**Hand-over after the visit: carton palletizing for a food packer**

The customer packs dry food in cartons and stacks them by hand at the end of each line. Backs are suffering, and night shifts are hard to staff. They want a movable cobot palletizing station: a six-axis collaborative arm with a vacuum gripper that serves one pallet on each side. They run the machines themselves, and their own fitters do the repairs at their own cost. They want few kinds of spares and short stops.

- Volume: 200 stations a year across this customer and similar ones.
- Payload: 20 kg. Cartons measure 400 × 300 × 250 mm and up.
- Pallets: 1,200 × 1,200 mm, 150 mm high. Loads reach 1,400 mm above the floor, pallet included.
- Pace: 8 cartons a minute, two shifts. Gears should last 20,000 hours.
- Floor space: 2,100 × 1,400 mm including floor fixings, not counting the arm's sweep.
- Mass: 420 kg at most, for their smallest truck. Its tines are 160 × 50 mm and stand 540 mm apart, centre to centre.
- Supplies on site: single-phase 220 V, 2.5 kW at most; air at 6 bar.
- Tool interface: ISO 9409-1-63-4-M6, so that their other grippers fit.
- Surroundings: dry hall, 5 to 40 °C, cardboard dust, no washing down.
- Safety: a stop must not drop the carton. One person must be able to free somebody who is pinned, with the drives unpowered. The site's scanner or gate must be able to stop the arm.
- Cost: we can sell at about €45,000, so works cost should stay near €22,000.

We are a mid-sized machine builder with our own machining, sheet-metal, welding, paint and assembly shops. Regular suppliers cover castings, forgings, plastics, rubber, extrusions, gears, springs, electronics and surface treatment.

The designer's answer:

**What the far corner of the pallet asks**

The worst carton sits in the pallet's far corner. I put the pallet 50 mm off a 790 mm wide base and 20 mm clear of its cross beam. The centre of a 400 × 300 carton there lies up to 1,560 mm from the arm's vertical axis. The cup lips hang 406 mm below the wrist's pitch axis. That axis must therefore work from 806 mm above the floor (first layer) to 1,806 mm (full load).

Two links of 835 mm reach 1,670 mm from the shoulder. With the tool's 170 mm side offset, the working radius is 1,680 mm. Links of 750 mm would reach only 1,500 mm and miss the corner even when level.

The shoulder goes 1,360 mm above the floor, close to the middle of the wrist's travel. At 1,000 mm, the top layer would need √(1,552² + 806²) = 1,749 mm, which is too far. A lifting column would cure that, but it adds a guided, driven axis to buy and repair. A fixed pedestal does the job without one.

**Arm over its own cabinet**

A separate cabinet would need floor space and a cable run between two things that have to move together. I stand the arm above the cabinet instead.

The 1.5 mm sheet must not carry the arm, so a 200 × 200 × 6 mm steel post runs up inside it. At 770 N·m the post's top leans 770,000 × 971² / (2 × 210,000 × 29.2 million) = 0.06 mm. The post's head passes through the cabinet top with 2 mm of air all round.

The base is a T: 790 mm wide between the pallets, with a 1,200 mm cross beam at the conveyor end. Laser-cut S235 plates, a 10 mm deck on 6 mm webs, are welded together. They need no pattern, which suits the cost aim. The two fork pockets are 220 × 62 mm, at 540 mm centres.

At full sideways stretch the load tips with about 750 N·m. The weight resists with 390 kg × 9.81 × 0.395 m = 1,510 N·m. Four brackets with M12 floor anchors hold the station against hard stops and creeping.

**Three joint sizes, each used twice**

One joint size throughout would be simplest for spares. But a large joint weighs about 17 kg, against 3 kg for a small one. One large joint at the wrist would add 14 × 9.81 × 1.67 = 230 N·m to the shoulder. Six sizes would double the patterns and the spares. Three sizes give 400 joints of each a year and serve both the cost aim and the fitters.

Each joint has a frameless 48 V motor, a strain wave reducer, a crossed roller bearing, a power-off brake and two encoders. Rated torque is motor × ratio × 0.75, or the reducer's own limit if that is lower.

- **Shoulder:** carton, gripper and last joint give 29.4 kg × 9.81 × 1.67 m = 480 N·m. The arm's links bring that to about 770. The drive gives 6.7 × 160 × 0.75 = 800 N·m, with a peak of 1,140. Its brake holds 7 × 160 = 1,120 N·m.
- **Base:** nearly the same moment tips its output bearing, which permits 850 N·m. The shoulder's peak of 1,140 passes through it too, so its life is to be worked out. Swinging about 110 kg·m² at 3 rad/s² takes 330 N·m of the rated 500.
- **Elbow:** with the forearm level, 29.4 × 9.81 × 0.835 = 240 N·m, and about 280 with the forearm. The rating is 280 and the peak 460, so it works above its rating while it accelerates.
- **Roll:** rated at 270 N·m. Its bearing permits 450 N·m, against about 250 from a full carton.
- **Pitch and turn:** rated at 64 N·m. The carton must hang plumb. At 5 m/s² sideways a carton 250 mm high asks about 63 N·m of the pitch joint, gripper included. Taller cartons of full weight must be moved more gently.

Lifting at full stretch at the shoulder's 120°/s would draw 770 × 2.09 / 0.75 = 2.1 kW. The 48 V, 42 A supply gives 2.0 kW, so the controller holds such lifts to about 100°/s.

**Housings, links and covers**

Housings and foot are sand cast in A356, then turned where bearings and spigots sit. At 400 a year per size, a pattern is easier to pay for than a die-casting tool, and it wastes less metal than billet. Casting asks for draft, so the housing's swell rises at 10° underneath.

The links are 6061 tubes, 114.3 × 5 and 88.9 × 5 mm, bonded into turned ends. The upper tube sees about 30 MPa at its turned-down, drilled end at the shoulder's peak. At the holes' edges that triples to 90, swinging 45 either way, against a fatigue strength of about 95. Strength does not set its size.

The joint caps are moulded in ABS, because screw wells and the large cap's fan guard then come straight out of the tool. The cabinet is powder-coated DC01. The hall is dry, so stainless steel would spend the cost aim for nothing.

**Holding a carton**

Two extruded 6063 bars carry 42 bellows cups of 38 mm. At half a bar of vacuum they pull 42 × 1,134 mm² × 0.05 MPa = 2.4 kN, against 0.3 kN for a 20 kg carton lifted at 5 m/s². The surplus is for leaky cardboard. Each cup has a check valve, so one that misses the carton shuts.

**Stops and release**

The arm first ramps down along its path and closes its brakes. After 1.2 s a safety relay opens both enable channels and two contactors. A latching valve keeps the suction on. To free somebody, a key switch keeps the motor bus cut, and a held button lifts the brake of one chosen axis so that it can be pushed away. At the shoulder, though, the loaded arm then rests on whoever is under it with 770 / 1.67 = 460 N at the wrist and 770 / 0.835 = 920 N at the elbow, too much to push up by hand. The station needs a hand jack that takes the arm's weight before the brake is lifted and then raises it; the jack's place and stroke have to be worked out. One person must be able to work both jack and button, so the button is hand-held, on a lead that plugs into the console. Round a full pallet it is 4.7 m from there to a wrist stretched out behind the base, and the socket is 0.9 m up, so the lead is 8 m long.

**Cables inside, air outside**

Power and signals run through the hollow joints, whose cable tubes have bores of 17, 14 and 10 mm. They are tied down at each drive board, so the twist falls between the ties. The two air hoses would not fit beside them. They run outside in a 28 mm conduit with four holders.

**Building and repairing it**

The base is welded and coated, the pedestal bolted on, and the wired cabinet lowered over it. Joints are built and run in as modules, then joined from the foot upward. Each neck takes a spigot, one clocking pin and a ring of radial screws under a rubber band. The caps go on once the cables are connected.

A fitter reaches a drive board by removing four cap screws, and swaps most joints at their necks. The roll joint comes off together with the forearm, whose tube is bonded to its output. Three doors and a rear cover open the cabinet.

**Check against the brief**

- Payload 20 kg: not shown. The shoulder has only 4 % in hand and the elbow none, on estimated masses, so both moments are to be worked out from weighed parts and warm running is to be tested.
- Pallet and load height: met only with the pallet in its place. At the far corner the cups reach 1,570 mm, against 1,400. The lowest carton there uses 1,648 of the arm's 1,670 mm, so the pallet may stand at most 20 mm farther out than I assume. Floor stops must hold it there; the model lacks them.
- 8 cartons a minute: to be tested. At the far corner's radius, 1.6 rad/s and 1.9 rad/s² keep the carton within 5 m/s². A 100° swing then takes 1.75 / 1.6 + 1.6 / 1.9 = 1.9 s of the 7.5 s available. With the whole circle guarded, each change of a full pallet stops the arm, once in 12 × 5 = 60 cartons; a stop of one minute would leave 6.5 s a carton.
- Gear life 20,000 hours: to be tested. The estimate for the elbow is 25,000.
- Floor space: met, 1,900 × 1,230 mm over brackets and pads, against 2,100 × 1,400.
- Mass: to be weighed. Like stations are published at 370 kg.
- Truck tines: met, with 60 mm of width and 12 mm of height to spare.
- Tool interface: met, with four M6 on a 63 mm circle, a 40 mm recess and an 80 mm register.
- Mains 2.5 kW: to be tested. The supplies' full outputs total 2.26 kW, which leaves 10 % for losses.
- Air at 6 bar: to be tested. The ejectors are rated at 6 bar, so the drop in regulator, valve and hoses must be worked out.
- 40 °C and dust: to be tested. The large joints and the cabinet have filtered fans.
- Stop and site scanner: provided for, with start, reset and a second stop button outside the guard; to be tested.
- Release: provided for sideways, to be tested; not met for somebody pinned from above.
- Collaborative arm: not met. It works only behind a guard; safe limits of speed and force must be added and contact forces measured, or the customer asked whether a guarded arm will do.
- Cost: not costed; the works cost at 200 a year must be added up against €22,000. Shared joint sizes, sand castings, welded plate and coated sheet serve it.
- Few spares, short stops: three sizes of motor, brake and board, but five reducers; joint swaps are to be timed.

Still open: axis limits are in software, with no hard stops; the base needs them, or a safety-rated limit, before release. Each axis can turn a full circle, so a controller fault could swing the arm into somebody anywhere within its reach. The site's scanner or gate must therefore guard the whole circle, not only the pallets, and begin farther out by what somebody walks in the 1.2 s before the power is cut, 1.6 m/s × 1.2 s = 1.9 m, and during the scanner's response and the braking, plus ISO 13855's allowance for reach, up to 1.2 m. The console lies inside that guard, where a reset could start the arm beside somebody. Start, reset and a second stop button therefore sit in a box that comes with the station and is mounted outside the guard, where most of the circle can be seen. Loads up to 1,400 mm high can still hide somebody who kneels behind them. Whoever goes in through a gate must therefore padlock it open first, so that nobody can reset; a scanner must also cover the floor behind the pallets. The box's lead fills the one socket in the rear wall, so the site's scanner or gate and the carton sensor are wired to the box. Its stop opens the same two channels as the scanner or gate. The hand button for the release hangs on it, with the keys. The vacuum switch watches only the ejectors, because bare cups seal themselves; a missing carton is noticed by its weight, from the motor currents. The outside conduit must prove itself over the base's full ±180°.

The model that follows still lacks the jack, the pallets' floor stops and the base's hard stops or safety-rated limit. The hand button and the button box come loose with the station, so the model shows only their sockets. We will not release the station for work near people until all five are in and tried.

design.py (build123d, millimetres) builds the pieces and their assembly, and ends with product, the parts list, where each made piece names the folder of its shop programs. Its other words: bodies: what moves as one, the first standing still; joins: how the copies of a body hold; joints: a tree, each at 0 in the pose drawn; stops: copies that meet at the end of a range; couples: gears, screws, belts and cables; cables: drawn only; order: each copy with the way it comes from, and how far; show: about six seconds of the product at work; stands: false if it is held, hung or bolted down; mounted: what a wall, door or bench holds; yearly: how many are made in a year; spec: the ratings, loads, sizes and flows of such a product; drives: what moves each axis; tools: tool points with their payload; unit: two parts of one bought reducer or screw. Part 1 of 5:

FILE: design.py
"""Cobot palletizing station: a six-axis 20 kg arm with a vacuum gripper, on its control cabinet and fork-lift base."""

import math
from dataclasses import dataclass
from functools import cache

from build123d import *


# ---------------------------------------------------------------- base
# Plates and sheets of base and cabinet that are too large to tumble have their cut edges brushed round, 0.3 to 0.5, before they are bent, welded and coated.
DECK_Z, DECK_T, WEB_T = 120, 10, 6
WEB_H = DECK_Z - DECK_T
BASE_W, BASE_FRONT = 790, -945
BEAM_W, BEAM_FRONT, BEAM_REAR = 1200, 570, 745
BEAM_HOLES, BEAM_HOLE_D = [(563, 621), (505, 621), (505, 680)], 18
FORK_YS, FORK_W, FORK_H = (-292, 248), 220, 62
PAD_W, PAD_H, PAD_T, PAD_Z, PAD_X, PAD_PITCH = 100, 50, 15, 37, 305, 60
BRACKET_T, BRACKET_H, BRACKET_REACH, ANCHOR_Y = 6, 56, 90, 62

# ---------------------------------------------------------------- pedestal
POST, POST_WALL = 200, 6
SOLE, SOLE_T, SOLE_PITCH = 290, 15, 125
HEAD, HEAD_T, HEAD_Z = 214, 20, 1126
POST_L = HEAD_Z - HEAD_T - DECK_Z - SOLE_T
DECK_EARTH, SOLE_EARTH = (-90, 200), (-62, 125)  # tapped M6, on bare metal
ADAPTER_W, ADAPTER_T, ADAPTER_FRONT, ADAPTER_REAR, ADAPTER_R = 220, 10, -112, 268, 8
DUCT_Y, DUCT_D = 170, 60

# ---------------------------------------------------------------- cabinet
SKIN, CAB_W, CAB_TOP, CAB_FRONT, CAB_REAR, NOSE_R = 1.5, 390, 1125, -932, 337, 60
SLOPE_Y, SLOPE = -600, 44
SIDE = CAB_W / 2
FOAM_T, FOAM_GAP = 3, 2  # door seals and cap gaskets, free and squeezed
DOOR_Z, DOOR_H, DOOR_GAP, DOOR_LIP = 620, 909, 3, 16
REAR_HINGE_Y, REAR_DOOR_W = -216, 503
FRONT_HINGE_Y, FRONT_DOOR_W, DOOR_CORNER = -268, 538, 234
HINGE_ZS, HINGE_L, HINGE_W, HINGE_T, HINGE_RISE, HINGE_OPEN = (-390, 0, 390), 44, 23, 5, 6, 120
HINGE_HOLE_X, HINGE_HOLE_Y = 15, 13
LOCK_INSET, LOCK_Z, CORNER_LOCK_X = 44, 252, 432
LOCK_FLATS, STRAP_AT, STAND_OFF, CAM_T, CAM_W, CAM_RAMP = 20, (40, 200), 17, 4, 18, (6, 2)
REBATE_Z, REBATE_W, DOOR_SEAL_W = DOOR_LIP + FOAM_GAP, 14, 10
PULL_INSET, PULL_W, PULL_H = 69, 32, 92
GRILLE, GRILLE_CUT, FRONT_GRILLE_Z, SIDE_GRILLE_Y, SIDE_GRILLE_Z = 150, 125, 231, -385, 1034
ISOLATOR_Y, ISOLATOR_Z = -566, 1038
SCREEN_W, SCREEN_H, SCREEN_DOWN, SCREEN_RIM = 342, 268, 166, 18
BUTTON_DOWN, BUTTON_XS, PANEL_HOLE = 380, (-120, 120), 22.5  # the stop button and the release socket
LAMP_X, LAMP_Y = 98, -420
LEGEND_W, LEGEND_H, LEGEND_T, BUTTON_LEGEND_Y, LAMP_LEGEND_Y = 30, 18, 2, 33, -105
RATING_W, RATING_H, RATING_Z = 175, 120, 927
HATCH_W, HATCH_H, HATCH_Z, HATCH_RIM = 230, 250, 286, 12
GAUGE_POINTS, GAUGE_CUT = [(-31, 797), (31, 797), (-31, 737), (31, 737)], 31  # on the rear wall, seen from behind
GLAND_POINTS = [(-163, 218), (-163, 276), (-163, 338)]
AIR_Z, AIR_INLET, EARTH_STUD, SENSOR_PLUG, VALVES_AT = 663, (96, 478), (149, 262), (149, 212), (110, 600)
RAIL_W, RAIL_T, RAIL_L, RAIL_Y, RAIL_PITCH, RAIL_HOLE_X = 46, 3, 1160, -270, 520, -10
RAIL_X = SIDE - SKIN - RAIL_W / 2
BACK_X, BACK_Y, BACK_Z, BACK_W, BACK_H, BACK_T = SIDE - SKIN - STAND_OFF, -535, 510, 480, 620, 2
DIN_ZS, DIN_L, SUPPLY_Z = (215, 30), 420, -190
BOX_W, BOX_FRONT, BOX_REAR, BOX_H, BOX_GLAND_Y = 184, 98, 265, 52, 165

# ---------------------------------------------------------------- arm
SHOULDER_Z, UPPER_ARM, FOREARM = 1360, 835, 835
SEAM, RIM_SLANT, CAP_DRAFT, SWELL_SLOPE, NECK_BLEND = 1, 17, 1, 10, 6
FIT, PILOT_FIT, BOND, EPOXY = 0.02, 0.01, 0.025, 0.05  # radial play of a spigot, of the flexspline's pilot, of a bonded seat and of a bonded link tube
FOOT, FOOT_T, FOOT_PITCH, FOOT_DOWEL, FOOT_PLUG_Z = 194, 20, 160, (87, -55), 33
SPOT_D, SPOT_DEPTH, FOOT_WASHER = 26, 1.5, (13, 24, 3)
DOWEL_FIT, DOWEL_SLOT_L, WEAR_T, PLUG_TAIL = 8.02, 10, 0.5, 28  # the foot's dowel hole and slot, its seal's wear sleeve, and its plug's cable clamp
UPPER_TUBE_D, FORE_TUBE_D, TUBE_WALL, COLLAR_SCREWS, COLLAR_SCREW_Z = 114.3, 88.9, 5, 8, 16
UPPER_SOCKET, FORE_SOCKET, TUBE_SKIM = 55, 45, 0.45  # the tubes' ends are turned down by the skim, and bonded in
SHOULDER_CONE, ELBOW_CONE, ROOT_CONE, WRIST_CONE = 77, 81, 74, 85
UPPER_COLLAR_R, FORE_COLLAR_R, COLLAR_GROOVE_Z, GROOVE_W, GROOVE_DEPTH = 63, 49.5, 25, 2.5, 0.8
FLANGE_R, FLANGE_L, FLANGE_STEP, FLANGE_PCD, FLANGE_RECESS, FLANGE_REGISTER = 42, 38, 24, 63, 40, 80  # ISO 9409-1-63-4-M6: the recess is H7 and the register h8
FAN, FAN_T, FAN_PITCH, GUARD, GUARD_H, GUARD_X = 80, 15, 71.5, 84, 6, 18
MAT_D, MAT_T, OUTLET_D, OUTLET_R, OUTLET_ANGLES = 77, 7, 10, 97, range(-40, 41, 10)  # the cap fan's filter, and the holes by which its air and any drips leave
FAN_HOLE_DEPTH = 8.2  # in the cap's bosses, past the tips of the fan's screws
CONDUIT_D, UPPER_BAND_Z, FORE_BAND_YS, HOLDER_RISE, SHOULDER_HOLDER_RISE = 28, 1997, (196, 652), 44, 30
UPPER_BAND_W, FORE_BAND_W, BAND_SLOT_PITCH = 24, 16, 15

# ---------------------------------------------------------------- gripper
STEM_L, STEM_D, STEM_FLANGE_T, STEM_PCD = 177, 38, 10, 25
STEM_BORE, STEM_BORE_L, STEM_DOWEL_FIT, WINDOW_L, WINDOW_W, WINDOW_R = 30, 160, 6.02, 96, 56, 12
BRIDGE_L, BRIDGE_W, BRIDGE_T, BAR_SCREW_X, BAR_SCREW_Y = 262, 100, 14, 51, 35
BAR_X, BAR_W, BAR_H, BAR_L, BAR_PORTS = 73, 120, 50, 280, (54, 19)
BAR_FLOOR, BAR_WALL, GASKET_T = 5, 2.5, 0.8  # the gasket as squeezed
BAR_CORNER_W, BAR_CORNER_H, BAR_THREAD = 15, 18.5, 13  # the extrusion's solid upper corners, and the thread in them for the bridge plate's screws
FEED_CAP_T, BLIND_CAP_T, EXHAUST_X, FEED_XS, RELIEF_R = 20, 10, 18, (0, 32), 6
CAP_POCKET_W, CAP_POCKET_H, POCKET_R, POCKET_FLOOR = 88, 30, 9, 3
CUP_PITCH, CUP_COLUMNS, CUP_ROWS, CUP_D, CUP_H, NIPPLE_H = 40, 3, 7, 38, 35, 10
TEES, TEE_ARM = [(-44, 1190, 1990), (-161, 1155, 2020)], 22
G18, G18_PITCH = 9.73, 0.907  # G1/8

PITCH = {3: 0.5, 4: 0.7, 5: 0.8, 6: 1, 8: 1.25, 10: 1.5, 12: 1.75}
CLEAR = {3: 3.4, 4: 4.5, 5: 5.5, 6: 6.6, 8: 9, 10: 11, 12: 13.5}
CLINCH_HOLE = {4: 5.4, 5: 6.4}
CAP_HEAD = {3: 5.5, 4: 7, 5: 8.5, 6: 10, 8: 13, 10: 16, 12: 18}
KEY = {3: 2.5, 4: 3, 5: 4, 6: 5, 8: 6, 10: 8, 12: 10}
SUNK_HEAD = 2.24
UP, DOWN = (Align.CENTER, Align.CENTER, Align.MIN), (Align.CENTER, Align.CENTER, Align.MAX)


@dataclass(frozen=True)
class Size:
    """One size of joint. z runs from the seam at its output toward its cap, and its neck points to -x. Screws are (count, thread, length)."""

    name: str
    r: float  # housing
    wall: float
    lobe: tuple  # x, y and radius of the two arcs that swell it into an egg
    swell_z: float
    neck_z: float
    neck: float
    rim_z: float
    top_z: float
    crown: float  # cap
    cap_wall: float
    cap_screws: tuple
    cap_pillar: int
    band_w: float  # seam at the neck
    plug_r: float
    plug_wall: float
    plug_l: float
    neck_screws: tuple
    neck_screw_z: float
    neck_pin: tuple  # diameter, length
    seal: tuple  # inner radius, outer radius, width
    roller: tuple  # crossed roller bearing: bore radius, race radius, outer radius, width
    roller_r: float
    roller_screws: tuple
    bulkhead: float
    gear: int  # strain wave set
    spline: tuple  # circular spline: cup radius, pilot radius, outer radius, width
    ring_r: float
    ring_screws: tuple
    ring_grip: float
    ring_washer: tuple  # bore, outside, thickness
    o_ring: tuple  # cord, and the depth and width of its rebate
    boss_t: float  # of the flexspline
    nut_t: float
    hub_r: float
    hub_screws: tuple
    hub_pins: tuple  # circle radius, diameter, length
    clamp_t: float
    case_r: float  # motor
    case_front: float
    stack: float
    stator: tuple  # bore radius, outer radius, length of the end turns
    rotor_r: float
    ball: tuple  # bore radius, outer radius, width
    snap: tuple  # snap ring: groove depth, thickness, radial width
    lip_seal: tuple  # outer radius, width
    shaft_bore: float
    shield_t: float
    brake: tuple  # disc radius, screw circle radius, outer radius, length
    brake_screw: int
    small_screw: int
    pillar: int
    tube: tuple  # bore radius, end radius, stock radius
    tail_r: float
    lead_hole: float
    phase_d: float
    wire_d: float

    carrier_t = 4
    board_pillar = 6
    plug_lip = 2

    roller_z = property(lambda s: s.seal[2] + 1)
    bulkhead_z = property(lambda s: s.roller_z + s.roller[3])
    spline_z = property(lambda s: s.bulkhead_z + s.bulkhead)
    case_z = property(lambda s: s.spline_z + s.spline[3])
    room_z = property(lambda s: s.case_z + s.case_front)
    stack_z = property(lambda s: s.room_z + 2 + s.stator[2])
    shield_z = property(lambda s: s.stack_z + s.stack + s.stator[2] + 3)
    front_ball_z = property(lambda s: s.room_z - s.ball[2])
    rear_ball_z = property(lambda s: s.brake_z - s.ball[2])
    journal_z = property(lambda s: s.brake_z + s.snap[1] + SNAP_PLAY + 5 * s.snap[0])
    lead_z = property(lambda s: s.shield_z - 3 - s.lead_hole / 2)
    brake_z = property(lambda s: s.shield_z + s.shield_t)
    tail_z = property(lambda s: s.brake_z + s.brake[3])
    carrier_z = property(lambda s: s.brake_z + s.pillar)
    board_z = property(lambda s: s.carrier_z + s.carrier_t + s.board_pillar)
    well_z = property(lambda s: s.carrier_z + s.carrier_t + s.cap_pillar)
    pillar_r = property(lambda s: (s.stator[1] + s.case_r) / 2)
    nose_r = property(lambda s: s.ball[0] - 1)
    band_r = property(lambda s: s.r - 3)
    neck_face = property(lambda s: s.neck - s.plug_lip)
    neck_pin_at = property(lambda s: ((s.plug_r + s.band_r) / 2, 0))
    ring_head_z = property(lambda s: s.case_z + s.ring_grip - s.ring_screws[2])
    ring_seat_z = property(lambda s: s.ring_head_z + s.ring_washer[2])
    ring_seat_d = property(lambda s: s.ring_washer[1] + 1)
    roller_head_z = property(lambda s: s.roller_z + s.roller_screws[1] + 0.5)
    roller_grip = property(lambda s: s.roller_head_z + s.roller_screws[2] - s.bulkhead_z)
    relief_r = property(lambda s: s.roller[1] + 1)
    boss_r = property(lambda s: round(s.hub_r + 0.8 * s.hub_screws[1]))
    nut_z = property(lambda s: s.bulkhead_z + s.boss_t)
    pilot_z = property(lambda s: s.bulkhead_z + s.hub_screws[1])
    tube_z = property(lambda s: s.pilot_z - 12)
    hub_head_z = property(lambda s: s.nut_z + s.nut_t - s.hub_screws[2])
    hub_pin_z = property(lambda s: s.nut_z - 0.2 - s.hub_pins[2])
    hub_pin_shank = property(lambda s: math.floor(s.roller_z - s.hub_pin_z))
    hub_seat_z = property(lambda s: s.hub_head_z + s.clamp_t)
    clamp_r = property(lambda s: s.hub_r + CAP_HEAD[s.hub_screws[1]] / 2 + 1)
    tube_end_z = property(lambda s: s.carrier_z + s.carrier_t + 2)
    offset = property(lambda s: s.neck_z + s.neck + SEAM)
    cap_points = property(lambda s: [(x, side * y) for x, y in s.cap_screws for side in (1, -1)])


LARGE = Size("Large", r=90, wall=6, lobe=(44, 19, 76), swell_z=30, neck_z=107, neck=112, rim_z=189, top_z=265, crown=22, cap_wall=3, cap_screws=((-52, 58), (72, 76)), cap_pillar=30,
             band_w=21.5, plug_r=77, plug_wall=10, plug_l=21, neck_screws=(16, 6, 20), neck_screw_z=12, neck_pin=(5, 12), seal=(75, 85, 7),
             roller=(16, 66.5, 84, 22), roller_r=78.5, roller_screws=(12, 6, 30), bulkhead=38,
             gear=45, spline=(57, 62, 77.5, 19), ring_r=70, ring_screws=(12, 8, 60), ring_grip=14, ring_washer=(8.7, 16, 1), o_ring=(1.5, 1.1, 2),
             boss_t=4.5, nut_t=15, hub_r=27, hub_screws=(8, 12, 65), hub_pins=(31, 6, 45.5), clamp_t=4,
             case_r=67.5, case_front=22, stack=40, stator=(41, 57.5, 7.5), rotor_r=25, ball=(17.5, 23.5, 7), snap=(0.6, 1.5, 2.3), lip_seal=(23.5, 7), shaft_bore=12, shield_t=8,
             brake=(34, 42, 48, 20), brake_screw=20, small_screw=4, pillar=35, tube=(8.5, 10, 11), tail_r=13.5, lead_hole=11, phase_d=3.6, wire_d=4)
MEDIUM = Size("Medium", r=70, wall=5, lobe=(55, 8, 68), swell_z=46, neck_z=106, neck=88, rim_z=197, top_z=253, crown=18, cap_wall=2.5, cap_screws=((-42, 42), (72, 62)), cap_pillar=45,
              band_w=17.5, plug_r=59, plug_wall=8, plug_l=19, neck_screws=(16, 5, 16), neck_screw_z=9, neck_pin=(4, 10), seal=(58, 65, 7),
              roller=(13, 48, 64, 18.5), roller_r=59, roller_screws=(12, 5, 25), bulkhead=28,
              gear=32, spline=(41, 45, 55, 14), ring_r=50, ring_screws=(12, 5, 45), ring_grip=11, ring_washer=(5.7, 10, 1), o_ring=(1, 0.75, 1.3),
              boss_t=3.2, nut_t=10, hub_r=20, hub_screws=(8, 8, 50), hub_pins=(22.5, 5, 36.5), clamp_t=3,
              case_r=56, case_front=21, stack=35, stator=(32.5, 47, 7), rotor_r=21, ball=(15, 21, 7), snap=(0.6, 1.5, 2.3), lip_seal=(21, 6), shaft_bore=10, shield_t=8,
              brake=(28, 35, 40, 18), brake_screw=20, small_screw=4, pillar=35, tube=(7, 8.5, 9), tail_r=11.5, lead_hole=8, phase_d=2.6, wire_d=3.2)
SMALL = Size("Small", r=47, wall=4, lobe=(19, 6, 44), swell_z=22, neck_z=82, neck=62, rim_z=120, top_z=176, crown=8, cap_wall=2, cap_screws=((-27, 27), (38, 36)), cap_pillar=18,
             band_w=14.7, plug_r=38, plug_wall=6, plug_l=15, neck_screws=(8, 4, 12), neck_screw_z=7, neck_pin=(3, 8), seal=(38, 43, 5),
             roller=(8, 31, 42, 13), roller_r=38.5, roller_screws=(12, 3, 16), bulkhead=21.5,
             gear=20, spline=(25, 27, 35, 8), ring_r=31, ring_screws=(12, 3, 30), ring_grip=7.5, ring_washer=(3.6, 7.5, 1), o_ring=(1, 0.75, 1.3),
             boss_t=3, nut_t=5, hub_r=12, hub_screws=(8, 5, 35), hub_pins=(13.5, 3, 27.5), clamp_t=2,
             case_r=37, case_front=18.5, stack=26, stator=(18, 30, 6), rotor_r=14, ball=(10, 16, 7), snap=(0.4, 1.2, 1.75), lip_seal=(15, 4), shaft_bore=7.5, shield_t=6,
             brake=(19, 23.5, 27, 14), brake_screw=16, small_screw=3, pillar=28, tube=(5, 6, 7), tail_r=9, lead_hole=5.5, phase_d=1.6, wire_d=2)
LEAD_ANGLE, FLAT_DEPTH, BOARD_T, SHAFT_TAIL, RING_Z, RING_T = 30, 1, 1.6, 4, 5, 3
AIR_GAP, ROTOR_RIM, ROTOR_WEB, ROTOR_HUB = 0.5, 6, 6, 2  # the rim is the magnets with their iron
PIN_PRESS, PIN_PLAY, PIN_NECK, PIN_LAND, PIN_FLANK = 0.01, 0.01, 1, 1 / 6, 30  # a diamond pin's shank over size and head under size, the relief between them, its lands' width in diameters, and its flanks' angle
CAST_STOCK, CORE_PAST = 2.5, 1.5
SPRING_ROOM, SNAP_PLAY, TUBE_SEAL = 1.5, 0.1, (3, 4)  # the tube seal's section and width
SINK_W, SINK_L, SINK_T, SINK_PITCH, SINK_BACK, GAP_PAD_T = 21, 25, 5, 14, 42, 1.2  # the heat block, and how far it lies behind the motor socket's mouth
SADDLE_W, SADDLE_L, SADDLE_H, SADDLE_FLOOR, SADDLE_ROOF, TIE_W, TIE_T = 8, 13, 5.5, 2.5, 4.2, 2.5, 1
BUS_SIGNAL_D, CORE_GAP = 2.7, 0.3

ELBOW_Z = SHOULDER_Z + UPPER_ARM
UPPER_X = -LARGE.offset
FORE_X = UPPER_X + MEDIUM.offset
TOOL_X = FORE_X - SMALL.offset
FOOT_Z = HEAD_Z + ADAPTER_T
FOOT_H = SHOULDER_Z - LARGE.neck_z - FOOT_Z
UPPER_TUBE_Z = SHOULDER_Z + LARGE.neck + SHOULDER_CONE - UPPER_SOCKET
UPPER_TUBE_L = ELBOW_Z - MEDIUM.neck - ELBOW_CONE + UPPER_SOCKET - UPPER_TUBE_Z
FORE_TUBE_Y = MEDIUM.neck_z + ROOT_CONE - FORE_SOCKET
FORE_TUBE_L = FOREARM - SMALL.neck - WRIST_CONE + FORE_SOCKET - FORE_TUBE_Y
FLANGE_Z = ELBOW_Z - SMALL.neck_z - FLANGE_L


def frame(origin, z, x):
    return Location(Plane(origin, x_dir=x, z_dir=z))


@dataclass(frozen=True, eq=False)
class Joint:
    """carrier: the link that its housing belongs to; output: the link on its hub. Torques in N m, speed in degrees a second."""

    name: str
    size: Size
    at: Location
    carrier: str
    output: str
    ratio: int
    span: tuple
    rated: int
    peak: int
    speed: int


JOINTS = [
    Joint("base", LARGE, frame((0, 0, SHOULDER_Z - LARGE.neck_z), (0, 0, 1), (1, 0, 0)), "turret", "station", 100, (-180, 180), 500, 720, 180),
    Joint("shoulder", LARGE, frame((UPPER_X + LARGE.neck_z, 0, SHOULDER_Z), (-1, 0, 0), (0, 0, -1)), "upper arm", "turret", 160, (-180, 180), 800, 1140, 120),
    Joint("elbow", MEDIUM, frame((UPPER_X + MEDIUM.neck_z, 0, ELBOW_Z), (-1, 0, 0), (0, 0, 1)), "upper arm", "elbow link", 120, (-270, 90), 280, 460, 150),
    Joint("roll", MEDIUM, frame((FORE_X, MEDIUM.neck_z, ELBOW_Z), (0, -1, 0), (1, 0, 0)), "elbow link", "forearm", 100, (-180, 180), 270, 380, 180),
    Joint("pitch", SMALL, frame((FORE_X - SMALL.neck_z, FOREARM, ELBOW_Z), (1, 0, 0), (0, 1, 0)), "forearm", "wrist link", 100, (-180, 180), 64, 107, 210),
    Joint("turn", SMALL, frame((TOOL_X, FOREARM, ELBOW_Z - SMALL.neck_z), (0, 0, 1), (-1, 0, 0)), "wrist link", "tool", 100, (-180, 180), 64, 107, 210),
]
BASE, SHOULDER, ELBOW, ROLL, PITCH_JOINT, TURN = JOINTS


# ================================================================ sketches and features that many pieces share
def polar(r, angle):
    return r * math.cos(math.radians(angle)), r * math.sin(math.radians(angle))


def circle_of(r, count, start=0):
    return [polar(r, start + 360 * k / count) for k in range(count)]


def corners(x, y):
    return [(x, y), (-x, y), (-x, -y), (x, -y)]


def on_level(points, z, flip=False):
    """Places at height z whose own -z points down, or up if flipped."""
    return [Pos(x, y, z) * Rot(180 if flip else 0, 0, 0) for x, y in points]


def radial(r, z, count, start=None):
    """Places round a cylinder, each with its z pointing outward."""
    return [Rot(0, 0, (180 / count if start is None else start) + 360 * k / count) * Pos(r, 0, z) * Rot(0, 90, 0) for k in range(count)]


def chamfered(profile):
    """The corners (r, z) of a turned profile; a third number is a chamfer on that corner."""
    out = []
    for k, (r, z, *size) in enumerate(profile):
        for other in (profile[k - 1], profile[(k + 1) % len(profile)]) if size else ():
            way = math.hypot(other[0] - r, other[1] - z)
            out.append((r + (other[0] - r) * size[0] / way, z + (other[1] - z) * size[0] / way))
        out += [] if size else [(r, z)]
    return out


def half_section(profile):
    return Face(Wire.make_polygon([(r, 0, z) for r, z in chamfered(profile)]))


def ring(inner, outer, z0, z1):
    return [(inner, z0), (outer, z0), (outer, z1), (inner, z1)]


def eased(inner, outer, z0, z1, edge=0.4):
    return [(r, z, edge) for r, z in ring(inner, outer, z0, z1)]


def drilled(places, d, depth):
    with Locations(*places):
        Cylinder(d / 2, depth, align=DOWN, mode=Mode.SUBTRACT)


def blind_depth(m, depth):
    """How deep the tap drill's full diameter goes under a thread."""
    return depth + 3 * PITCH[m]


def tapped(places, m, depth):
    core, end = (m - PITCH[m]) / 2, blind_depth(m, depth)
    tool = Solid.revolve(half_section([(0, 0), (m / 2, 0), (m / 2, -depth), (core, -depth), (core, -end), (0, -end - core * math.tan(math.radians(20)))]), 360, Axis.Z)
    with Locations(*places):
        add(tool, mode=Mode.SUBTRACT)


def countersunk(places, m, depth):
    head, hole, over = m * SUNK_HEAD / 2, CLEAR[m] / 2, 1.3
    tool = Solid.revolve(half_section([(0, over), (head + over, over), (hole, hole - head), (hole, -depth), (0, -depth)]), 360, Axis.Z)
    with Locations(*places):
        add(tool, mode=Mode.SUBTRACT)


def block(x, y, z, mode=Mode.ADD):
    """A box between two values on each axis."""
    with Locations((sum(x) / 2, sum(y) / 2, sum(z) / 2)):
        Box(abs(x[1] - x[0]), abs(y[1] - y[0]), abs(z[1] - z[0]), mode=mode)


def rod(place, d, length, mode=Mode.ADD):
    with Locations(place):
        Cylinder(d / 2, length, align=UP, mode=mode)


def hexagon(across, z=0):
    return Face(Wire.make_polygon([(*polar(across / math.sqrt(3), 60 * k), z) for k in range(6)]))


def hull(circles, z=0):
    """The outline round circles (x, y, r) that are listed counter-clockwise."""
    circles = [(Vector(x, y, z), r) for x, y, r in circles]
    turns = [math.atan2((b - a).Y, (b - a).X) - math.acos((ra - rb) / (b - a).length) for (a, ra), (b, rb) in zip(circles, circles[1:] + circles[:1])]
    on = lambda circle, angle: circle[0] + Vector(math.cos(angle), math.sin(angle)) * circle[1]
    edges = []
    for k, circle in enumerate(circles):
        first = turns[k - 1]
        last = first + (turns[k] - first) % math.tau
        edges += [Edge.make_three_point_arc(on(circle, first), on(circle, (first + last) / 2), on(circle, last)),
                  Edge.make_line(on(circle, last), on(circles[(k + 1) % len(circles)], last))]
    return Face(Wire(edges))


def egg(s, z, inset=0):
    """The section of housing and cap; its blunt end has a slight ridge, for draft from the parting"""
    x, y, r = s.lobe
    return hull([(0, 0, s.r - inset), (x, -y, r - inset), (x + y / 20, 0, r - inset), (x, y, r - inset)], z)


def turned(profile):
    with BuildPart() as piece:
        revolve(half_section(profile), Axis.Z)
    return piece.part


# ================================================================ joints: made pieces
def rim_plane(s, lift=0):
    across, along = polar(1, RIM_SLANT)
    return Plane((0, 0, s.rim_z), x_dir=(across, 0, -along), z_dir=(along, 0, across)).offset(lift)


def neck_frame(s):
    """At the outer end of the seam band, z into the neck."""
    return frame((-s.neck, 0, s.neck_z), (1, 0, 0), (0, 0, 1))


def neck_screw_places(s, r):
    return radial(r, s.plug_lip + s.neck_screw_z, s.neck_screws[0])


def neck_pin_place(s):
    """On the neck's end face, z outward: the pin that clocks the spigot."""
    return neck_frame(s) * on_level([s.neck_pin_at], s.plug_lip, flip=True)[0]


def holder_place(s):
    return frame((0, s.r + 2, s.neck_z), (0, 1, 0), (1, 0, 0))


def swell_slope(r, z):
    """Draws the underside of the swell back from radius r, so that pattern and core leave the sand"""
    return half_section([(r, z), (r, z - 1), (r + 80, z - 1), (r + 80, z + 80 * math.tan(math.radians(SWELL_SLOPE)))])


def housing_skin(s, stock=0):
    """The outside of a housing; stock lies on the faces that are machined."""
    with BuildPart() as skin:
        extrude(egg(s, s.swell_z), s.top_z - s.swell_z, dir=(0, 0, 1))
        revolve(swell_slope(s.r + 1, s.swell_z), Axis.Z, mode=Mode.SUBTRACT)
        split(bisect_by=rim_plane(s, stock), keep=Keep.BOTTOM)
        rod(Pos(0, 0, -stock), 2 * s.r, s.swell_z + stock)
        rod(neck_frame(s) * Pos(0, 0, s.plug_lip - stock), 2 * s.r - 2, s.neck_face + stock)
        on_neck = lambda edge: abs(math.hypot((edge @ 0.5).Y, (edge @ 0.5).Z - s.neck_z) - s.r + 1) < 0.01
        fillet([edge for edge in skin.edges().filter_by(on_neck) if edge.geom_type not in (GeomType.CIRCLE, GeomType.LINE)], NECK_BLEND)
        if s is LARGE:
            rod(holder_place(s) * Pos(0, 0, -s.wall), 20, s.wall)
    return skin.part


def swell_pocket(s, top):
    """Hollows the swell beside the bulkhead"""
    floor = s.swell_z + s.wall
    with BuildPart() as pocket:
        extrude(egg(s, floor, s.wall), top - floor, dir=(0, 0, 1))
        revolve(swell_slope(s.r - s.wall + 1, floor), Axis.Z, mode=Mode.SUBTRACT)
        revolve(half_section([(0, floor), (s.r - 1, floor), (s.r - 3, top), (0, top)]), Axis.Z, mode=Mode.SUBTRACT)
        split(bisect_by=Plane.YZ.offset(0.6 * s.r), keep=Keep.TOP)
    return pocket.part


def housing_room(s, stock=0):
    """The hollow that the core leaves behind the bulkhead."""
    pad, floor = s.spline_z + 3, max(s.spline_z + 5, s.swell_z + s.wall)
    inner, land = s.r - 1 - s.wall, s.plug_lip + s.plug_l + 1
    with BuildPart() as neck:
        add(neck_frame(s) * turned([(0, land - stock), (s.plug_r - stock, land - stock), (inner, land + inner - s.plug_r), (inner, s.neck), (0, s.neck)]))
        split(bisect_by=Plane.XY.offset(floor), keep=Keep.TOP)
    with BuildPart() as room:
        extrude(egg(s, floor, s.wall), s.top_z - floor, dir=(0, 0, 1))
        revolve(swell_slope(s.r - s.wall + 1, floor), Axis.Z, mode=Mode.SUBTRACT)
        revolve(half_section([(0, pad), (s.spline[2] + 3, pad), (s.r - s.wall - 1, floor), (0, floor)]), Axis.Z)
        add([neck.part, swell_pocket(s, floor + 20)])
    return room.part


def bearing_bore(s):
    """Seats of the lip seal and the crossed roller bearing, and the relief behind its inner ring."""
    return [(s.seal[1] + 0.5, 0), (s.seal[1], 0.5), (s.seal[1], s.seal[2]), (s.roller[2], s.seal[2], 0.3), (s.roller[2], s.bulkhead_z), (s.relief_r, s.bulkhead_z, 0.5), (s.relief_r, s.ring_seat_z),
            (s.spline[1], s.ring_seat_z)]


def housing_bore(s):
    """On from the bearing to the circular spline's seat, which has a rebate for an O-ring."""
    floor, rebate = s.spline_z - s.o_ring[1], s.spline[1] + s.o_ring[2]
    return [(0, -1), (s.seal[1] + 0.5, -1), *bearing_bore(s), (s.spline[1], floor), (rebate, floor), (rebate, s.spline_z), (s.spline[2] + 1, s.spline_z), (s.spline[2] + 1, s.spline_z + 4), (0, s.spline_z + 4)]


def neck_floor(s):
    """The cored hole goes on past the seat, to clear the boring bar, and is dished for the heads of the next hub's screws."""
    land = s.plug_lip + s.plug_l + 1
    return [(s.plug_r - CAST_STOCK, land + CORE_PAST), (s.clamp_r, land + 3 * CORE_PAST), (0, land + 3 * CORE_PAST)]


def neck_bore(s):
    land = s.plug_lip + s.plug_l + 1
    return [(0, s.plug_lip - 1), (s.plug_r + 0.5, s.plug_lip - 1), (s.plug_r + 0.5, s.plug_lip), (s.plug_r, s.plug_lip + 0.5), (s.plug_r, land), (s.plug_r - CAST_STOCK, land), *neck_floor(s)]


def ring_points(s):
    return circle_of(s.ring_r, s.ring_screws[0])


def roller_points(s):
    """Between the circular spline's screws."""
    return circle_of(s.roller_r, s.roller_screws[0], 180 / s.roller_screws[0])


OUTLETS, OUTLET_DEPTH = on_level([polar(OUTLET_R, angle) for angle in OUTLET_ANGLES], LARGE.swell_z, flip=True), 2 * LARGE.wall


@cache
def housing(s):
    with BuildPart() as piece:
        add(housing_skin(s))
        add(housing_room(s), mode=Mode.SUBTRACT)
        revolve(half_section(housing_bore(s)), Axis.Z, mode=Mode.SUBTRACT)
        drilled(on_level(ring_points(s), s.spline_z), CLEAR[s.ring_screws[1]], s.bulkhead)
        drilled(on_level(ring_points(s), s.bulkhead_z, flip=True), s.ring_seat_d, s.ring_seat_z - s.bulkhead_z)
        tapped(on_level(roller_points(s), s.bulkhead_z, flip=True), s.roller_screws[1], s.roller_grip + 2)
        with Locations(neck_frame(s)):
            add([turned(neck_bore(s)), turned(ring(s.band_r, s.r + NECK_BLEND, 0, s.band_w))], mode=Mode.SUBTRACT)
        countersunk([neck_frame(s) * place for place in neck_screw_places(s, s.band_r - 0.3)], s.neck_screws[1], s.band_r - s.plug_r + 1)
        drilled([neck_pin_place(s)], s.neck_pin[0], s.neck_pin[1])
        if s is LARGE:
            drilled([holder_place(s)], 6, s.wall + 5)
            drilled(OUTLETS, OUTLET_D, OUTLET_DEPTH)
    return piece.part


def cap_body(s, inset=0):
    """The cap's outside, or the room in it."""
    low = s.rim_z - 45
    lean = lambda z: (z - s.rim_z) * math.tan(math.radians(CAP_DRAFT)) + inset
    with BuildPart() as body:
        extrude(egg(s, low, lean(low)), s.top_z - inset - low, dir=(0, 0, 1), taper=CAP_DRAFT)
        fillet(body.edges().group_by(Axis.Z)[-1], s.crown - inset)
    return body.part


def cone(points, z0, d0, z1, d1):
    return [Pos(x, y) * Solid.revolve(half_section([(0, z0), (d0 / 2, z0), (d1 / 2, z1), (0, z1)]), 360, Axis.Z) for x, y in points]


def guard_slots(s):
    """Three rings of slots between six spokes, through the raised fan guard."""
    slots = []
    for r in (21, 28, 35):
        half = 30 - math.degrees(math.asin(2 / r))
        slot = Solid.revolve(half_section([(r - 2, s.top_z - 1), (r + 2, s.top_z - 1), (r + 2.3, s.top_z + GUARD_H + 1), (r - 2.3, s.top_z + GUARD_H + 1)]), 2 * half, Axis.Z)
        slots += [Pos(GUARD_X, 0) * Rot(0, 0, 60 * k - half) * slot for k in range(6)]
    return slots


FAN_POINTS = [(GUARD_X + x, y) for x, y in corners(FAN_PITCH / 2, FAN_PITCH / 2)]
FAN_Z = LARGE.top_z - LARGE.cap_wall - 1


def guard_boss(s, inset=0):
    with BuildPart() as boss:
        with BuildSketch(Plane.XY.offset(s.top_z - 1 - inset)):
            with Locations((GUARD_X, 0)):
                RectangleRounded(GUARD - 2 * inset, GUARD - 2 * inset, 6 - inset)
        extrude(amount=GUARD_H + 1, taper=3)
    return boss.part


def cap_outside(s):
    """All that the cavity half leaves free: the dome with its screw wells, and the fan guard."""
    with BuildPart() as outside:
        add(cap_body(s))
        if s is LARGE:
            add(guard_boss(s))
        add(cone(s.cap_points, s.well_z + s.cap_wall, 6.4, s.top_z, 7), mode=Mode.SUBTRACT)
    return outside.part


def cap_inside(s):
    """All that the core half fills."""
    with BuildPart() as inside:
        add(cap_body(s, s.cap_wall))
        add(cone(s.cap_points, s.well_z, 10, s.top_z, 10.8), mode=Mode.SUBTRACT)
        add(cone(s.cap_points, s.well_z - 1, 3.7, s.well_z + s.cap_wall, 3.4))
        if s is LARGE:
            add(guard_boss(s, s.cap_wall))
            add(cone(FAN_POINTS, FAN_Z, 7.6, s.top_z + GUARD_H, 8), mode=Mode.SUBTRACT)
            add(cone(FAN_POINTS, FAN_Z - 1, 3.2, FAN_Z + FAN_HOLE_DEPTH, 3))
    return inside.part


@cache
def cap(s):
    with BuildPart() as piece:
        add(cap_outside(s))
        add(cap_inside(s), mode=Mode.SUBTRACT)
        if s is LARGE:
            add(guard_slots(s), mode=Mode.SUBTRACT)
        split(bisect_by=rim_plane(s, FOAM_GAP), keep=Keep.TOP)
    return piece.part


@cache
def gasket(s):
    """Closed-cell foam, squeezed by a third between rim and cap"""
    with BuildPart() as wall:
        extrude(egg(s, 0, 0.3) - egg(s, 0, s.wall), s.top_z, dir=(0, 0, 1))
    with BuildPart() as piece:
        extrude(rim_plane(s).to_local_coords(wall.part.intersect(Face.make_rect(400, 400, rim_plane(s))).faces()[0]), FOAM_T, dir=(0, 0, 1))
    return piece.part


def case_profile(s):
    seal_z, floor = s.case_z + 4, s.front_ball_z - SPRING_ROOM
    seat, web, ledge = s.ball[1] + 0.005, s.ball[1] - 3, s.stator[1] - 1.5
    flange_z = s.case_z + s.ring_grip + 10
    flange = [(s.spline[2], s.case_z, 0.5), (s.spline[2], flange_z, 0.5), (s.case_r, flange_z)] if s.spline[2] > s.case_r else [(s.case_r, s.case_z, 0.5)]
    rebate = [(s.spline[1], s.case_z + s.o_ring[1]), (s.spline[1] + s.o_ring[2], s.case_z + s.o_ring[1]), (s.spline[1] + s.o_ring[2], s.case_z)]
    return [*rebate, *flange, (s.case_r, s.shield_z, 0.5), (s.stator[1] + BOND, s.shield_z, 0.5), (s.stator[1] + BOND, s.stack_z), (ledge, s.stack_z), (ledge, s.room_z),
            (seat, s.room_z, 0.5), (seat, floor), (web, floor), (web, seal_z + s.lip_seal[1]), (s.lip_seal[0], seal_z + s.lip_seal[1]), (s.lip_seal[0], seal_z, 0.5), (s.spline[1], seal_z)]


def lead_place(s):
    return radial(s.case_r, s.lead_z, 1, LEAD_ANGLE)


@cache
def motor_case(s):
    """Carries the stator and the circular spline; the front rotor bearing floats in it against a wave spring"""
    with BuildPart() as piece:
        revolve(half_section(case_profile(s)), Axis.Z)
        tapped(on_level(ring_points(s), s.case_z, flip=True), s.ring_screws[1], s.ring_grip + 2)
        tapped(on_level(circle_of(s.pillar_r, 4), s.shield_z), s.small_screw, 2 * s.small_screw + 2)
        drilled(lead_place(s), s.lead_hole, s.case_r - s.stator[1] + 1)
    return piece.part


def shield_profile(s):
    front, shoulder, spigot = s.shield_z - 2.5, s.ball[1] - 2, s.stator[1] + BOND - FIT
    return [(shoulder, front, 0.3), (spigot, front, 0.5), (spigot, s.shield_z), (s.case_r, s.shield_z, 0.5), (s.case_r, s.brake_z, 0.5), (s.ball[1], s.brake_z, 0.5), (s.ball[1], s.rear_ball_z), (shoulder, s.rear_ball_z)]


def brake_points(s):
    return circle_of(s.brake[1], 3, 60)


@cache
def end_shield(s):
    """Closes the motor. The rear bearing, clamped between its shoulder and the brake's flange, takes the wave generator's thrust both ways"""
    with BuildPart() as piece:
        revolve(half_section(shield_profile(s)), Axis.Z)
        drilled(on_level(circle_of(s.pillar_r, 4), s.brake_z), CLEAR[s.small_screw], s.shield_t)
        drilled(on_level(brake_points(s), s.brake_z), s.small_screw, s.shield_t + 3)
    return piece.part


def shaft_profile(s):
    nose, tail, journal, step, rotor = s.spline_z + 1, s.tail_z + SHAFT_TAIL, s.ball[0] + 0.004, s.ball[0] + 1.5, s.rotor_r - BOND
    end, rear = s.nose_r - BOND, s.journal_z
    return [(s.shaft_bore, nose, 0.3), (end, nose, 0.3), (end, s.case_z + 2), (journal, s.case_z + 2, 0.5), (journal, s.room_z), (step, s.room_z), (step, s.stack_z - 3), (rotor + 2, s.stack_z - 3, 0.3), (rotor + 2, s.stack_z),
            (rotor, s.stack_z), (rotor, s.stack_z + s.stack, 0.5), (step, s.stack_z + s.stack), (step, s.rear_ball_z), (journal, s.rear_ball_z), (journal, rear, 0.5), (end, rear), (end, tail, 0.3), (s.shaft_bore, tail, 0.3)]


def snap_groove(s):
    """Behind the rear bearing: its floor's radius, from and to."""
    return s.ball[0] - s.snap[0], s.brake_z, s.brake_z + s.snap[1] + SNAP_PLAY


def shaft_flats(s):
    """From and to, along the axis: they drive the wave generator, and the brake disc with the encoder ring."""
    return [(s.spline_z, s.case_z + 1), (s.journal_z + 0.5, s.tail_z + SHAFT_TAIL + 1)]


def flat_x(s):
    return s.nose_r - (FLAT_DEPTH / 2 if s is SMALL else FLAT_DEPTH)


@cache
def rotor_shaft(s):
    with BuildPart() as piece:
        revolve(half_section(shaft_profile(s)), Axis.Z)
        floor, z0, z1 = snap_groove(s)
        revolve(half_section(ring(floor, s.rotor_r, z0, z1)), Axis.Z, mode=Mode.SUBTRACT)
        for span in shaft_flats(s):
            block((flat_x(s), s.r), (-s.r, s.r), span, Mode.SUBTRACT)
    return piece.part


def hub_face(s, sleeve=0):
    """What every output piece has toward its joint: the seal's collar, the bearing's boss, one pilot that centres bearing and flexspline, and the cable tube's socket."""
    pilot, boss, socket = s.roller[0] - PILOT_FIT, s.roller[1] - 2, s.tube[1] + BOND
    return [(s.seal[0] - sleeve, -SEAM), (s.seal[0] - sleeve, s.seal[2], 0.8), (boss, s.seal[2]), (boss, s.roller_z), (pilot, s.roller_z), (pilot, s.pilot_z, 0.5), (socket, s.pilot_z, 0.3), (socket, s.tube_z), (s.tube[0], s.tube_z)]


def plug(s, z):
    """The spigot that goes into a neck, toward -z from the band's outer end at z."""
    face, end = z - s.plug_lip, z - s.plug_lip - s.plug_l
    return [(s.plug_r - s.plug_wall, end, 0.5), (s.plug_r - FIT, end, 0.8), (s.plug_r - FIT, face), (s.band_r, face), (s.band_r, z)]


def plug_holes(s, z):
    return radial(s.plug_r, z - s.plug_lip - s.neck_screw_z, s.neck_screws[0])


def hub_points(s):
    return circle_of(s.hub_r, s.hub_screws[0])


def hub_pin_points(s):
    """The two dowel holes that bearing ring and flexspline have between their screws. The output piece's pin enters the first."""
    return circle_of(s.hub_pins[0], 2, 180 / s.hub_screws[0])


def hub_pin_place(s):
    """The pilot centres bearing ring and flexspline, and one diamond pin clocks them; its lands face along the circle."""
    return Rot(0, 0, 180 / s.hub_screws[0]) * Pos(s.hub_pins[0], 0, s.hub_pin_z)


def hub_holes(s):
    drilled(on_level(hub_points(s), s.roller_z), CLEAR[s.hub_screws[1]], s.roller_z - s.hub_seat_z)
    drilled(on_level(hub_pin_points(s)[:1], s.roller_z), s.hub_pins[1], s.roller_z - s.hub_seat_z)


def lip_hole(s, z):
    """In a spigot's shoulder, for the neck's pin."""
    return on_level([s.neck_pin_at], z - s.plug_lip, flip=True)


def hub_profile(s):
    return [*plug(s, -SEAM), *hub_face(s), (s.tube[0], s.hub_seat_z, 1), (s.plug_r - s.plug_wall, s.hub_seat_z)]


@cache
def hub(s):
    """Joins a reducer's output to the neck of the next housing"""
    with BuildPart() as piece:
        revolve(half_section(hub_profile(s)), Axis.Z)
        hub_holes(s)
        drilled(plug_holes(s, -SEAM), s.neck_screws[1], s.plug_wall + 1)
        drilled(lip_hole(s, -SEAM), s.neck_pin[0] + 2 * FIT, s.plug_lip)
    return piece.part


@cache
def clamp_ring(s):
    """Spreads the flexspline screws' force over the aluminium"""
    with BuildPart() as piece:
        with BuildSketch(Plane.XY.offset(s.hub_head_z)):
            Circle(s.clamp_r)
            Circle(s.tube[0] + 0.5, mode=Mode.SUBTRACT)
            with Locations(*hub_points(s)):
                Circle(CLEAR[s.hub_screws[1]] / 2, mode=Mode.SUBTRACT)
        extrude(amount=s.clamp_t)
    return piece.part


def nut_ring_profile(s):
    return eased(s.roller[0] + 0.25, s.boss_r, s.nut_z, s.nut_z + s.nut_t)


@cache
def nut_ring(s):
    """Lies in the flexspline's cup, takes the output screws and clamps the cup's plain boss"""
    with BuildPart() as piece:
        revolve(half_section(nut_ring_profile(s)), Axis.Z)
        drilled(on_level(hub_points(s), s.nut_z + s.nut_t), s.hub_screws[1], s.nut_t)
    return piece.part


def tube_profile(s):
    """The cone at its rear step leads it into the seal."""
    bore, end, stock = s.tube
    front, rear, step = s.tube_z, s.tube_end_z, s.tail_z + RING_Z
    return [(bore, front, 0.3), (end, front, 0.3), (end, s.pilot_z + 1), (stock, s.pilot_z + 1), (stock, step - 2), (end, step), (end, rear, 0.3), (bore, rear, 0.3)]


@cache
def cable_tube(s):
    """Shields the cables from the rotor, is the track of the reducer's inner seal, and brings the output's angle back to its encoder"""
    return turned(tube_profile(s))


def head_points(s):
    return circle_of(s.nose_r + 11, 2, 110)


def sink_at(s):
    """Under the bridge's six transistors."""
    x, y = socket_at(s, "motor")
    return x - SINK_BACK, y


SINK_POINTS = [(0, SINK_PITCH / 2), (0, -SINK_PITCH / 2)]


def sink_points(s):
    """The wrist's bridges lose 3 W at most, and have no heat block."""
    return [] if s is SMALL else around(sink_at(s), SINK_POINTS)


@cache
def make_heat_block():
    """Leads a bridge's heat from the board's underside to the carrier"""
    with BuildPart() as piece:
        with BuildSketch():
            Rectangle(SINK_W, SINK_L)
        extrude(amount=SINK_T)
        drilled(on_level(SINK_POINTS, SINK_T), 3, SINK_T)
    return piece.part


@cache
def carrier(s):
    """Holds the encoder head, the tube's bearing, the board and the cap's pillars"""
    with BuildPart() as piece:
        with BuildSketch(Plane.XY.offset(s.carrier_z)) as plate:
            Circle(s.case_r)
            for x, y in s.cap_points:
                with Locations(Pos(x / 2, y / 2) * Rot(0, 0, math.degrees(math.atan2(y, x)))):
                    SlotCenterToCenter(math.hypot(x, y), 7 if s is SMALL else 8)
            if s is not SMALL:
                with PolarLocations(0.66 * s.case_r, 3, 135, 270):
                    Circle(0.22 * s.case_r, mode=Mode.SUBTRACT)
            else:
                with PolarLocations(0.62 * s.case_r, 2, 0):
                    Circle(5, mode=Mode.SUBTRACT)
            Circle(s.tail_r + BOND, mode=Mode.SUBTRACT)
        extrude(amount=s.carrier_t)
        top = s.carrier_z + s.carrier_t
        drilled(on_level(circle_of(s.pillar_r, 4), top), CLEAR[s.small_screw], s.carrier_t)
        drilled(on_level(head_points(s) + sink_points(s), top), CLEAR[3], s.carrier_t)
        drilled(on_level(s.cap_points, top), 3, s.carrier_t)
    return piece.part


def board_r(s):
    return s.case_r + 1


# The drive board's bus terminals and keyed sockets: the way that each faces, and its mouth on the large, the medium and the small board
SOCKETS = {"tube power": (180, (30, -1.5), (33, -4.5), (19.5, 2)), "tube bus": (90, (24.5, -15), (24.5, -15), (22.5, -13)),
           "neck power": (180, (-40, 1.5), (-30, 1.5), (-18, 2)), "neck bus": (90, (-43, -15), (-32, -15), (-15, -13)),
           "motor": (0, (63, 26), (49, 24), (30, 16)), "thermistor": (90, (22, 58), (17, 49), (10.5, 33)), "brake": (90, (-20, 58), (-17, 49), (-10, 33)),
           "encoder": (-90, (22, -56), (18, -46), (12, -30)), "fan": (-90, (-17, -56))}
SADDLE_XS = {LARGE: {"tube": 15, "neck": -53.5}, MEDIUM: {"tube": 14, "neck": -42.5}, SMALL: {"tube": 12, "neck": -25.5}}  # where the bus is tied down, ahead of its terminals
POWER_PITCH = {LARGE: 7.5, MEDIUM: 6.35, SMALL: 5}  # of the bus terminals
PHASE_PITCH = {LARGE: 10, MEDIUM: 10, SMALL: 3.5}  # Mini-Fit Sr. and MR30 motor plugs


def socket_at(s, name):
    return SOCKETS[name][1 + (LARGE, MEDIUM, SMALL).index(s)]


def saddle_points(s):
    return [(x, 0) for x in SADDLE_XS[s].values()]

@cache
def drive_board(s):
    """The joint's servo drive, bare"""
    with BuildPart() as piece:
        with BuildSketch():
            Circle(board_r(s))
            Circle(s.tube[0] + 1, mode=Mode.SUBTRACT)
            with Locations(*circle_of(s.pillar_r, 4)):
                Circle(s.small_screw / 2 + 0.15, mode=Mode.SUBTRACT)
            with Locations(*s.cap_points):
                Circle(5, mode=Mode.SUBTRACT)
            with Locations(*saddle_points(s)):
                Circle(CLEAR[3] / 2, mode=Mode.SUBTRACT)
        extrude(amount=BOARD_T)
    return piece.part


def make_large_housing():
    return housing(LARGE)


def make_large_cap():
    return cap(LARGE)


def make_large_cap_gasket():
    return gasket(LARGE)


def make_large_motor_case():
    return motor_case(LARGE)


def make_large_end_shield():
    return end_shield(LARGE)


def make_large_rotor_shaft():
    return rotor_shaft(LARGE)


def make_large_hub():
    return hub(LARGE)


def make_large_clamp_ring():
    return clamp_ring(LARGE)


def make_large_nut_ring():
    return nut_ring(LARGE)


def make_large_cable_tube():
    return cable_tube(LARGE)


def make_large_carrier():
    return carrier(LARGE)


def make_large_drive_board():
    return drive_board(LARGE)


def make_medium_housing():
    return housing(MEDIUM)


def make_medium_cap():
    return cap(MEDIUM)


def make_medium_cap_gasket():
    return gasket(MEDIUM)


def make_medium_motor_case():
    return motor_case(MEDIUM)


def make_medium_end_shield():
    return end_shield(MEDIUM)


def make_medium_rotor_shaft():
    return rotor_shaft(MEDIUM)


def make_medium_hub():
    return hub(MEDIUM)


def make_medium_clamp_ring():
    return clamp_ring(MEDIUM)


def make_medium_nut_ring():
    return nut_ring(MEDIUM)


def make_medium_cable_tube():
    return cable_tube(MEDIUM)


def make_medium_carrier():
    return carrier(MEDIUM)


def make_medium_drive_board():
    return drive_board(MEDIUM)


def make_small_housing():
    return housing(SMALL)


def make_small_cap():
    return cap(SMALL)


def make_small_cap_gasket():
    return gasket(SMALL)


def make_small_motor_case():
    return motor_case(SMALL)


def make_small_end_shield():
    return end_shield(SMALL)


def make_small_rotor_shaft():
    return rotor_shaft(SMALL)


def make_small_hub():
    return hub(SMALL)


def make_small_clamp_ring():
    return clamp_ring(SMALL)


def make_small_nut_ring():
    return nut_ring(SMALL)


def make_small_cable_tube():
    return cable_tube(SMALL)


def make_small_carrier():
    return carrier(SMALL)


def make_small_drive_board():
    return drive_board(SMALL)


# ================================================================ links
FOOT_POINTS = corners(FOOT_PITCH / 2, FOOT_PITCH / 2)
FOOT_DOWELS = [FOOT_DOWEL, (-FOOT_DOWEL[0], -FOOT_DOWEL[1])]
DOWEL_LINE = math.degrees(math.atan2(FOOT_DOWEL[1], FOOT_DOWEL[0]))
FOOT_PLUG = radial(LARGE.r + 1, FOOT_PLUG_Z - FOOT_H, 1, 90)[0]


def foot_profile():
    s = LARGE
    return [(s.r - 8, -FOOT_H), (s.r + 1, -FOOT_H), (s.r + 1, FOOT_T - FOOT_H), (s.r - 1, -SEAM), *hub_face(s, WEAR_T), (s.tube[0], s.hub_seat_z), (s.r - 11, s.hub_seat_z)]


def foot_flange(z):
    with BuildPart() as flange:
        with BuildSketch(Plane.XY.offset(z)):
            RectangleRounded(FOOT, FOOT, 6)
        extrude(amount=FOOT_T - FOOT_H - z, taper=1.5)
    return flange.part


@cache
def make_foot():
    with BuildPart() as piece:
        add(foot_flange(-FOOT_H))
        revolve(half_section([(0, -FOOT_H), foot_profile()[0], foot_profile()[-1], (0, LARGE.hub_seat_z)]), Axis.Z, mode=Mode.SUBTRACT)
        revolve(half_section(foot_profile()), Axis.Z)
        hub_holes(LARGE)
        drilled(on_level(FOOT_POINTS, FOOT_T - FOOT_H), CLEAR[12], FOOT_T)
        drilled(on_level(FOOT_POINTS, FOOT_T - FOOT_H), SPOT_D, SPOT_DEPTH)
        drilled(on_level(FOOT_DOWELS[:1], FOOT_T - FOOT_H), DOWEL_FIT, FOOT_T)
        with BuildSketch(Plane.XY.offset(-FOOT_H)):  # the round hole places the foot, and the slot only turns it
            with Locations(FOOT_DOWELS[1]):
                SlotOverall(DOWEL_SLOT_L, DOWEL_FIT, rotation=DOWEL_LINE)
        extrude(amount=FOOT_T, mode=Mode.SUBTRACT)
        drilled([FOOT_PLUG], 20, 13)
    return piece.part


def collar(r, tube_d, depth, z, way):
    """The socket for a link tube, whose mouth is at z and faces way (1 or -1). Epoxy carries the moment, at 1.8 MPa at the drive's peak; the screws clock the tube and back the bond."""
    seat = tube_d / 2 - TUBE_SKIM + EPOXY
    return [(r, z, 0.8), (seat, z, 0.5), (seat, z - way * depth), (tube_d / 2 - TUBE_WALL, z - way * depth)]


def collar_places(r, z):
    return radial(r, z, COLLAR_SCREWS)


def groove(r, z):
    """Round a turned piece of radius r: that radius, its floor's, from and to."""
    return r, r - GROOVE_DEPTH, z - GROOVE_W / 2, z + GROOVE_W / 2


def grooved(r, floor, z0, z1):
    revolve(half_section(ring(floor, r + 1, z0, z1)), Axis.Z, mode=Mode.SUBTRACT)


def shoulder_cone_profile():
    s = LARGE
    return [*plug(s, 0), (s.r - 1, 0, 0.5), (s.r - 1, 5), (UPPER_COLLAR_R, 43), *collar(UPPER_COLLAR_R, UPPER_TUBE_D, UPPER_SOCKET, SHOULDER_CONE, 1), (UPPER_TUBE_D / 2 - TUBE_WALL, 18), (s.plug_r - s.plug_wall, 8)]


def elbow_cone_profile():
    s = MEDIUM
    return [*plug(s, 0), (s.r - 1, 0, 0.5), (s.r - 1, 16), (UPPER_COLLAR_R, 38), *collar(UPPER_COLLAR_R, UPPER_TUBE_D, UPPER_SOCKET, ELBOW_CONE, 1)[:-1], (s.plug_r - s.plug_wall, ELBOW_CONE - UPPER_SOCKET)]


def wrist_cone_profile():
    s = SMALL
    return [*plug(s, 0), (s.r - 1, 0, 0.5), (s.r - 1, 20), (FORE_COLLAR_R, 40), *collar(FORE_COLLAR_R, FORE_TUBE_D, FORE_SOCKET, WRIST_CONE, 1), (FORE_TUBE_D / 2 - TUBE_WALL, 12), (s.plug_r - s.plug_wall, 3)]
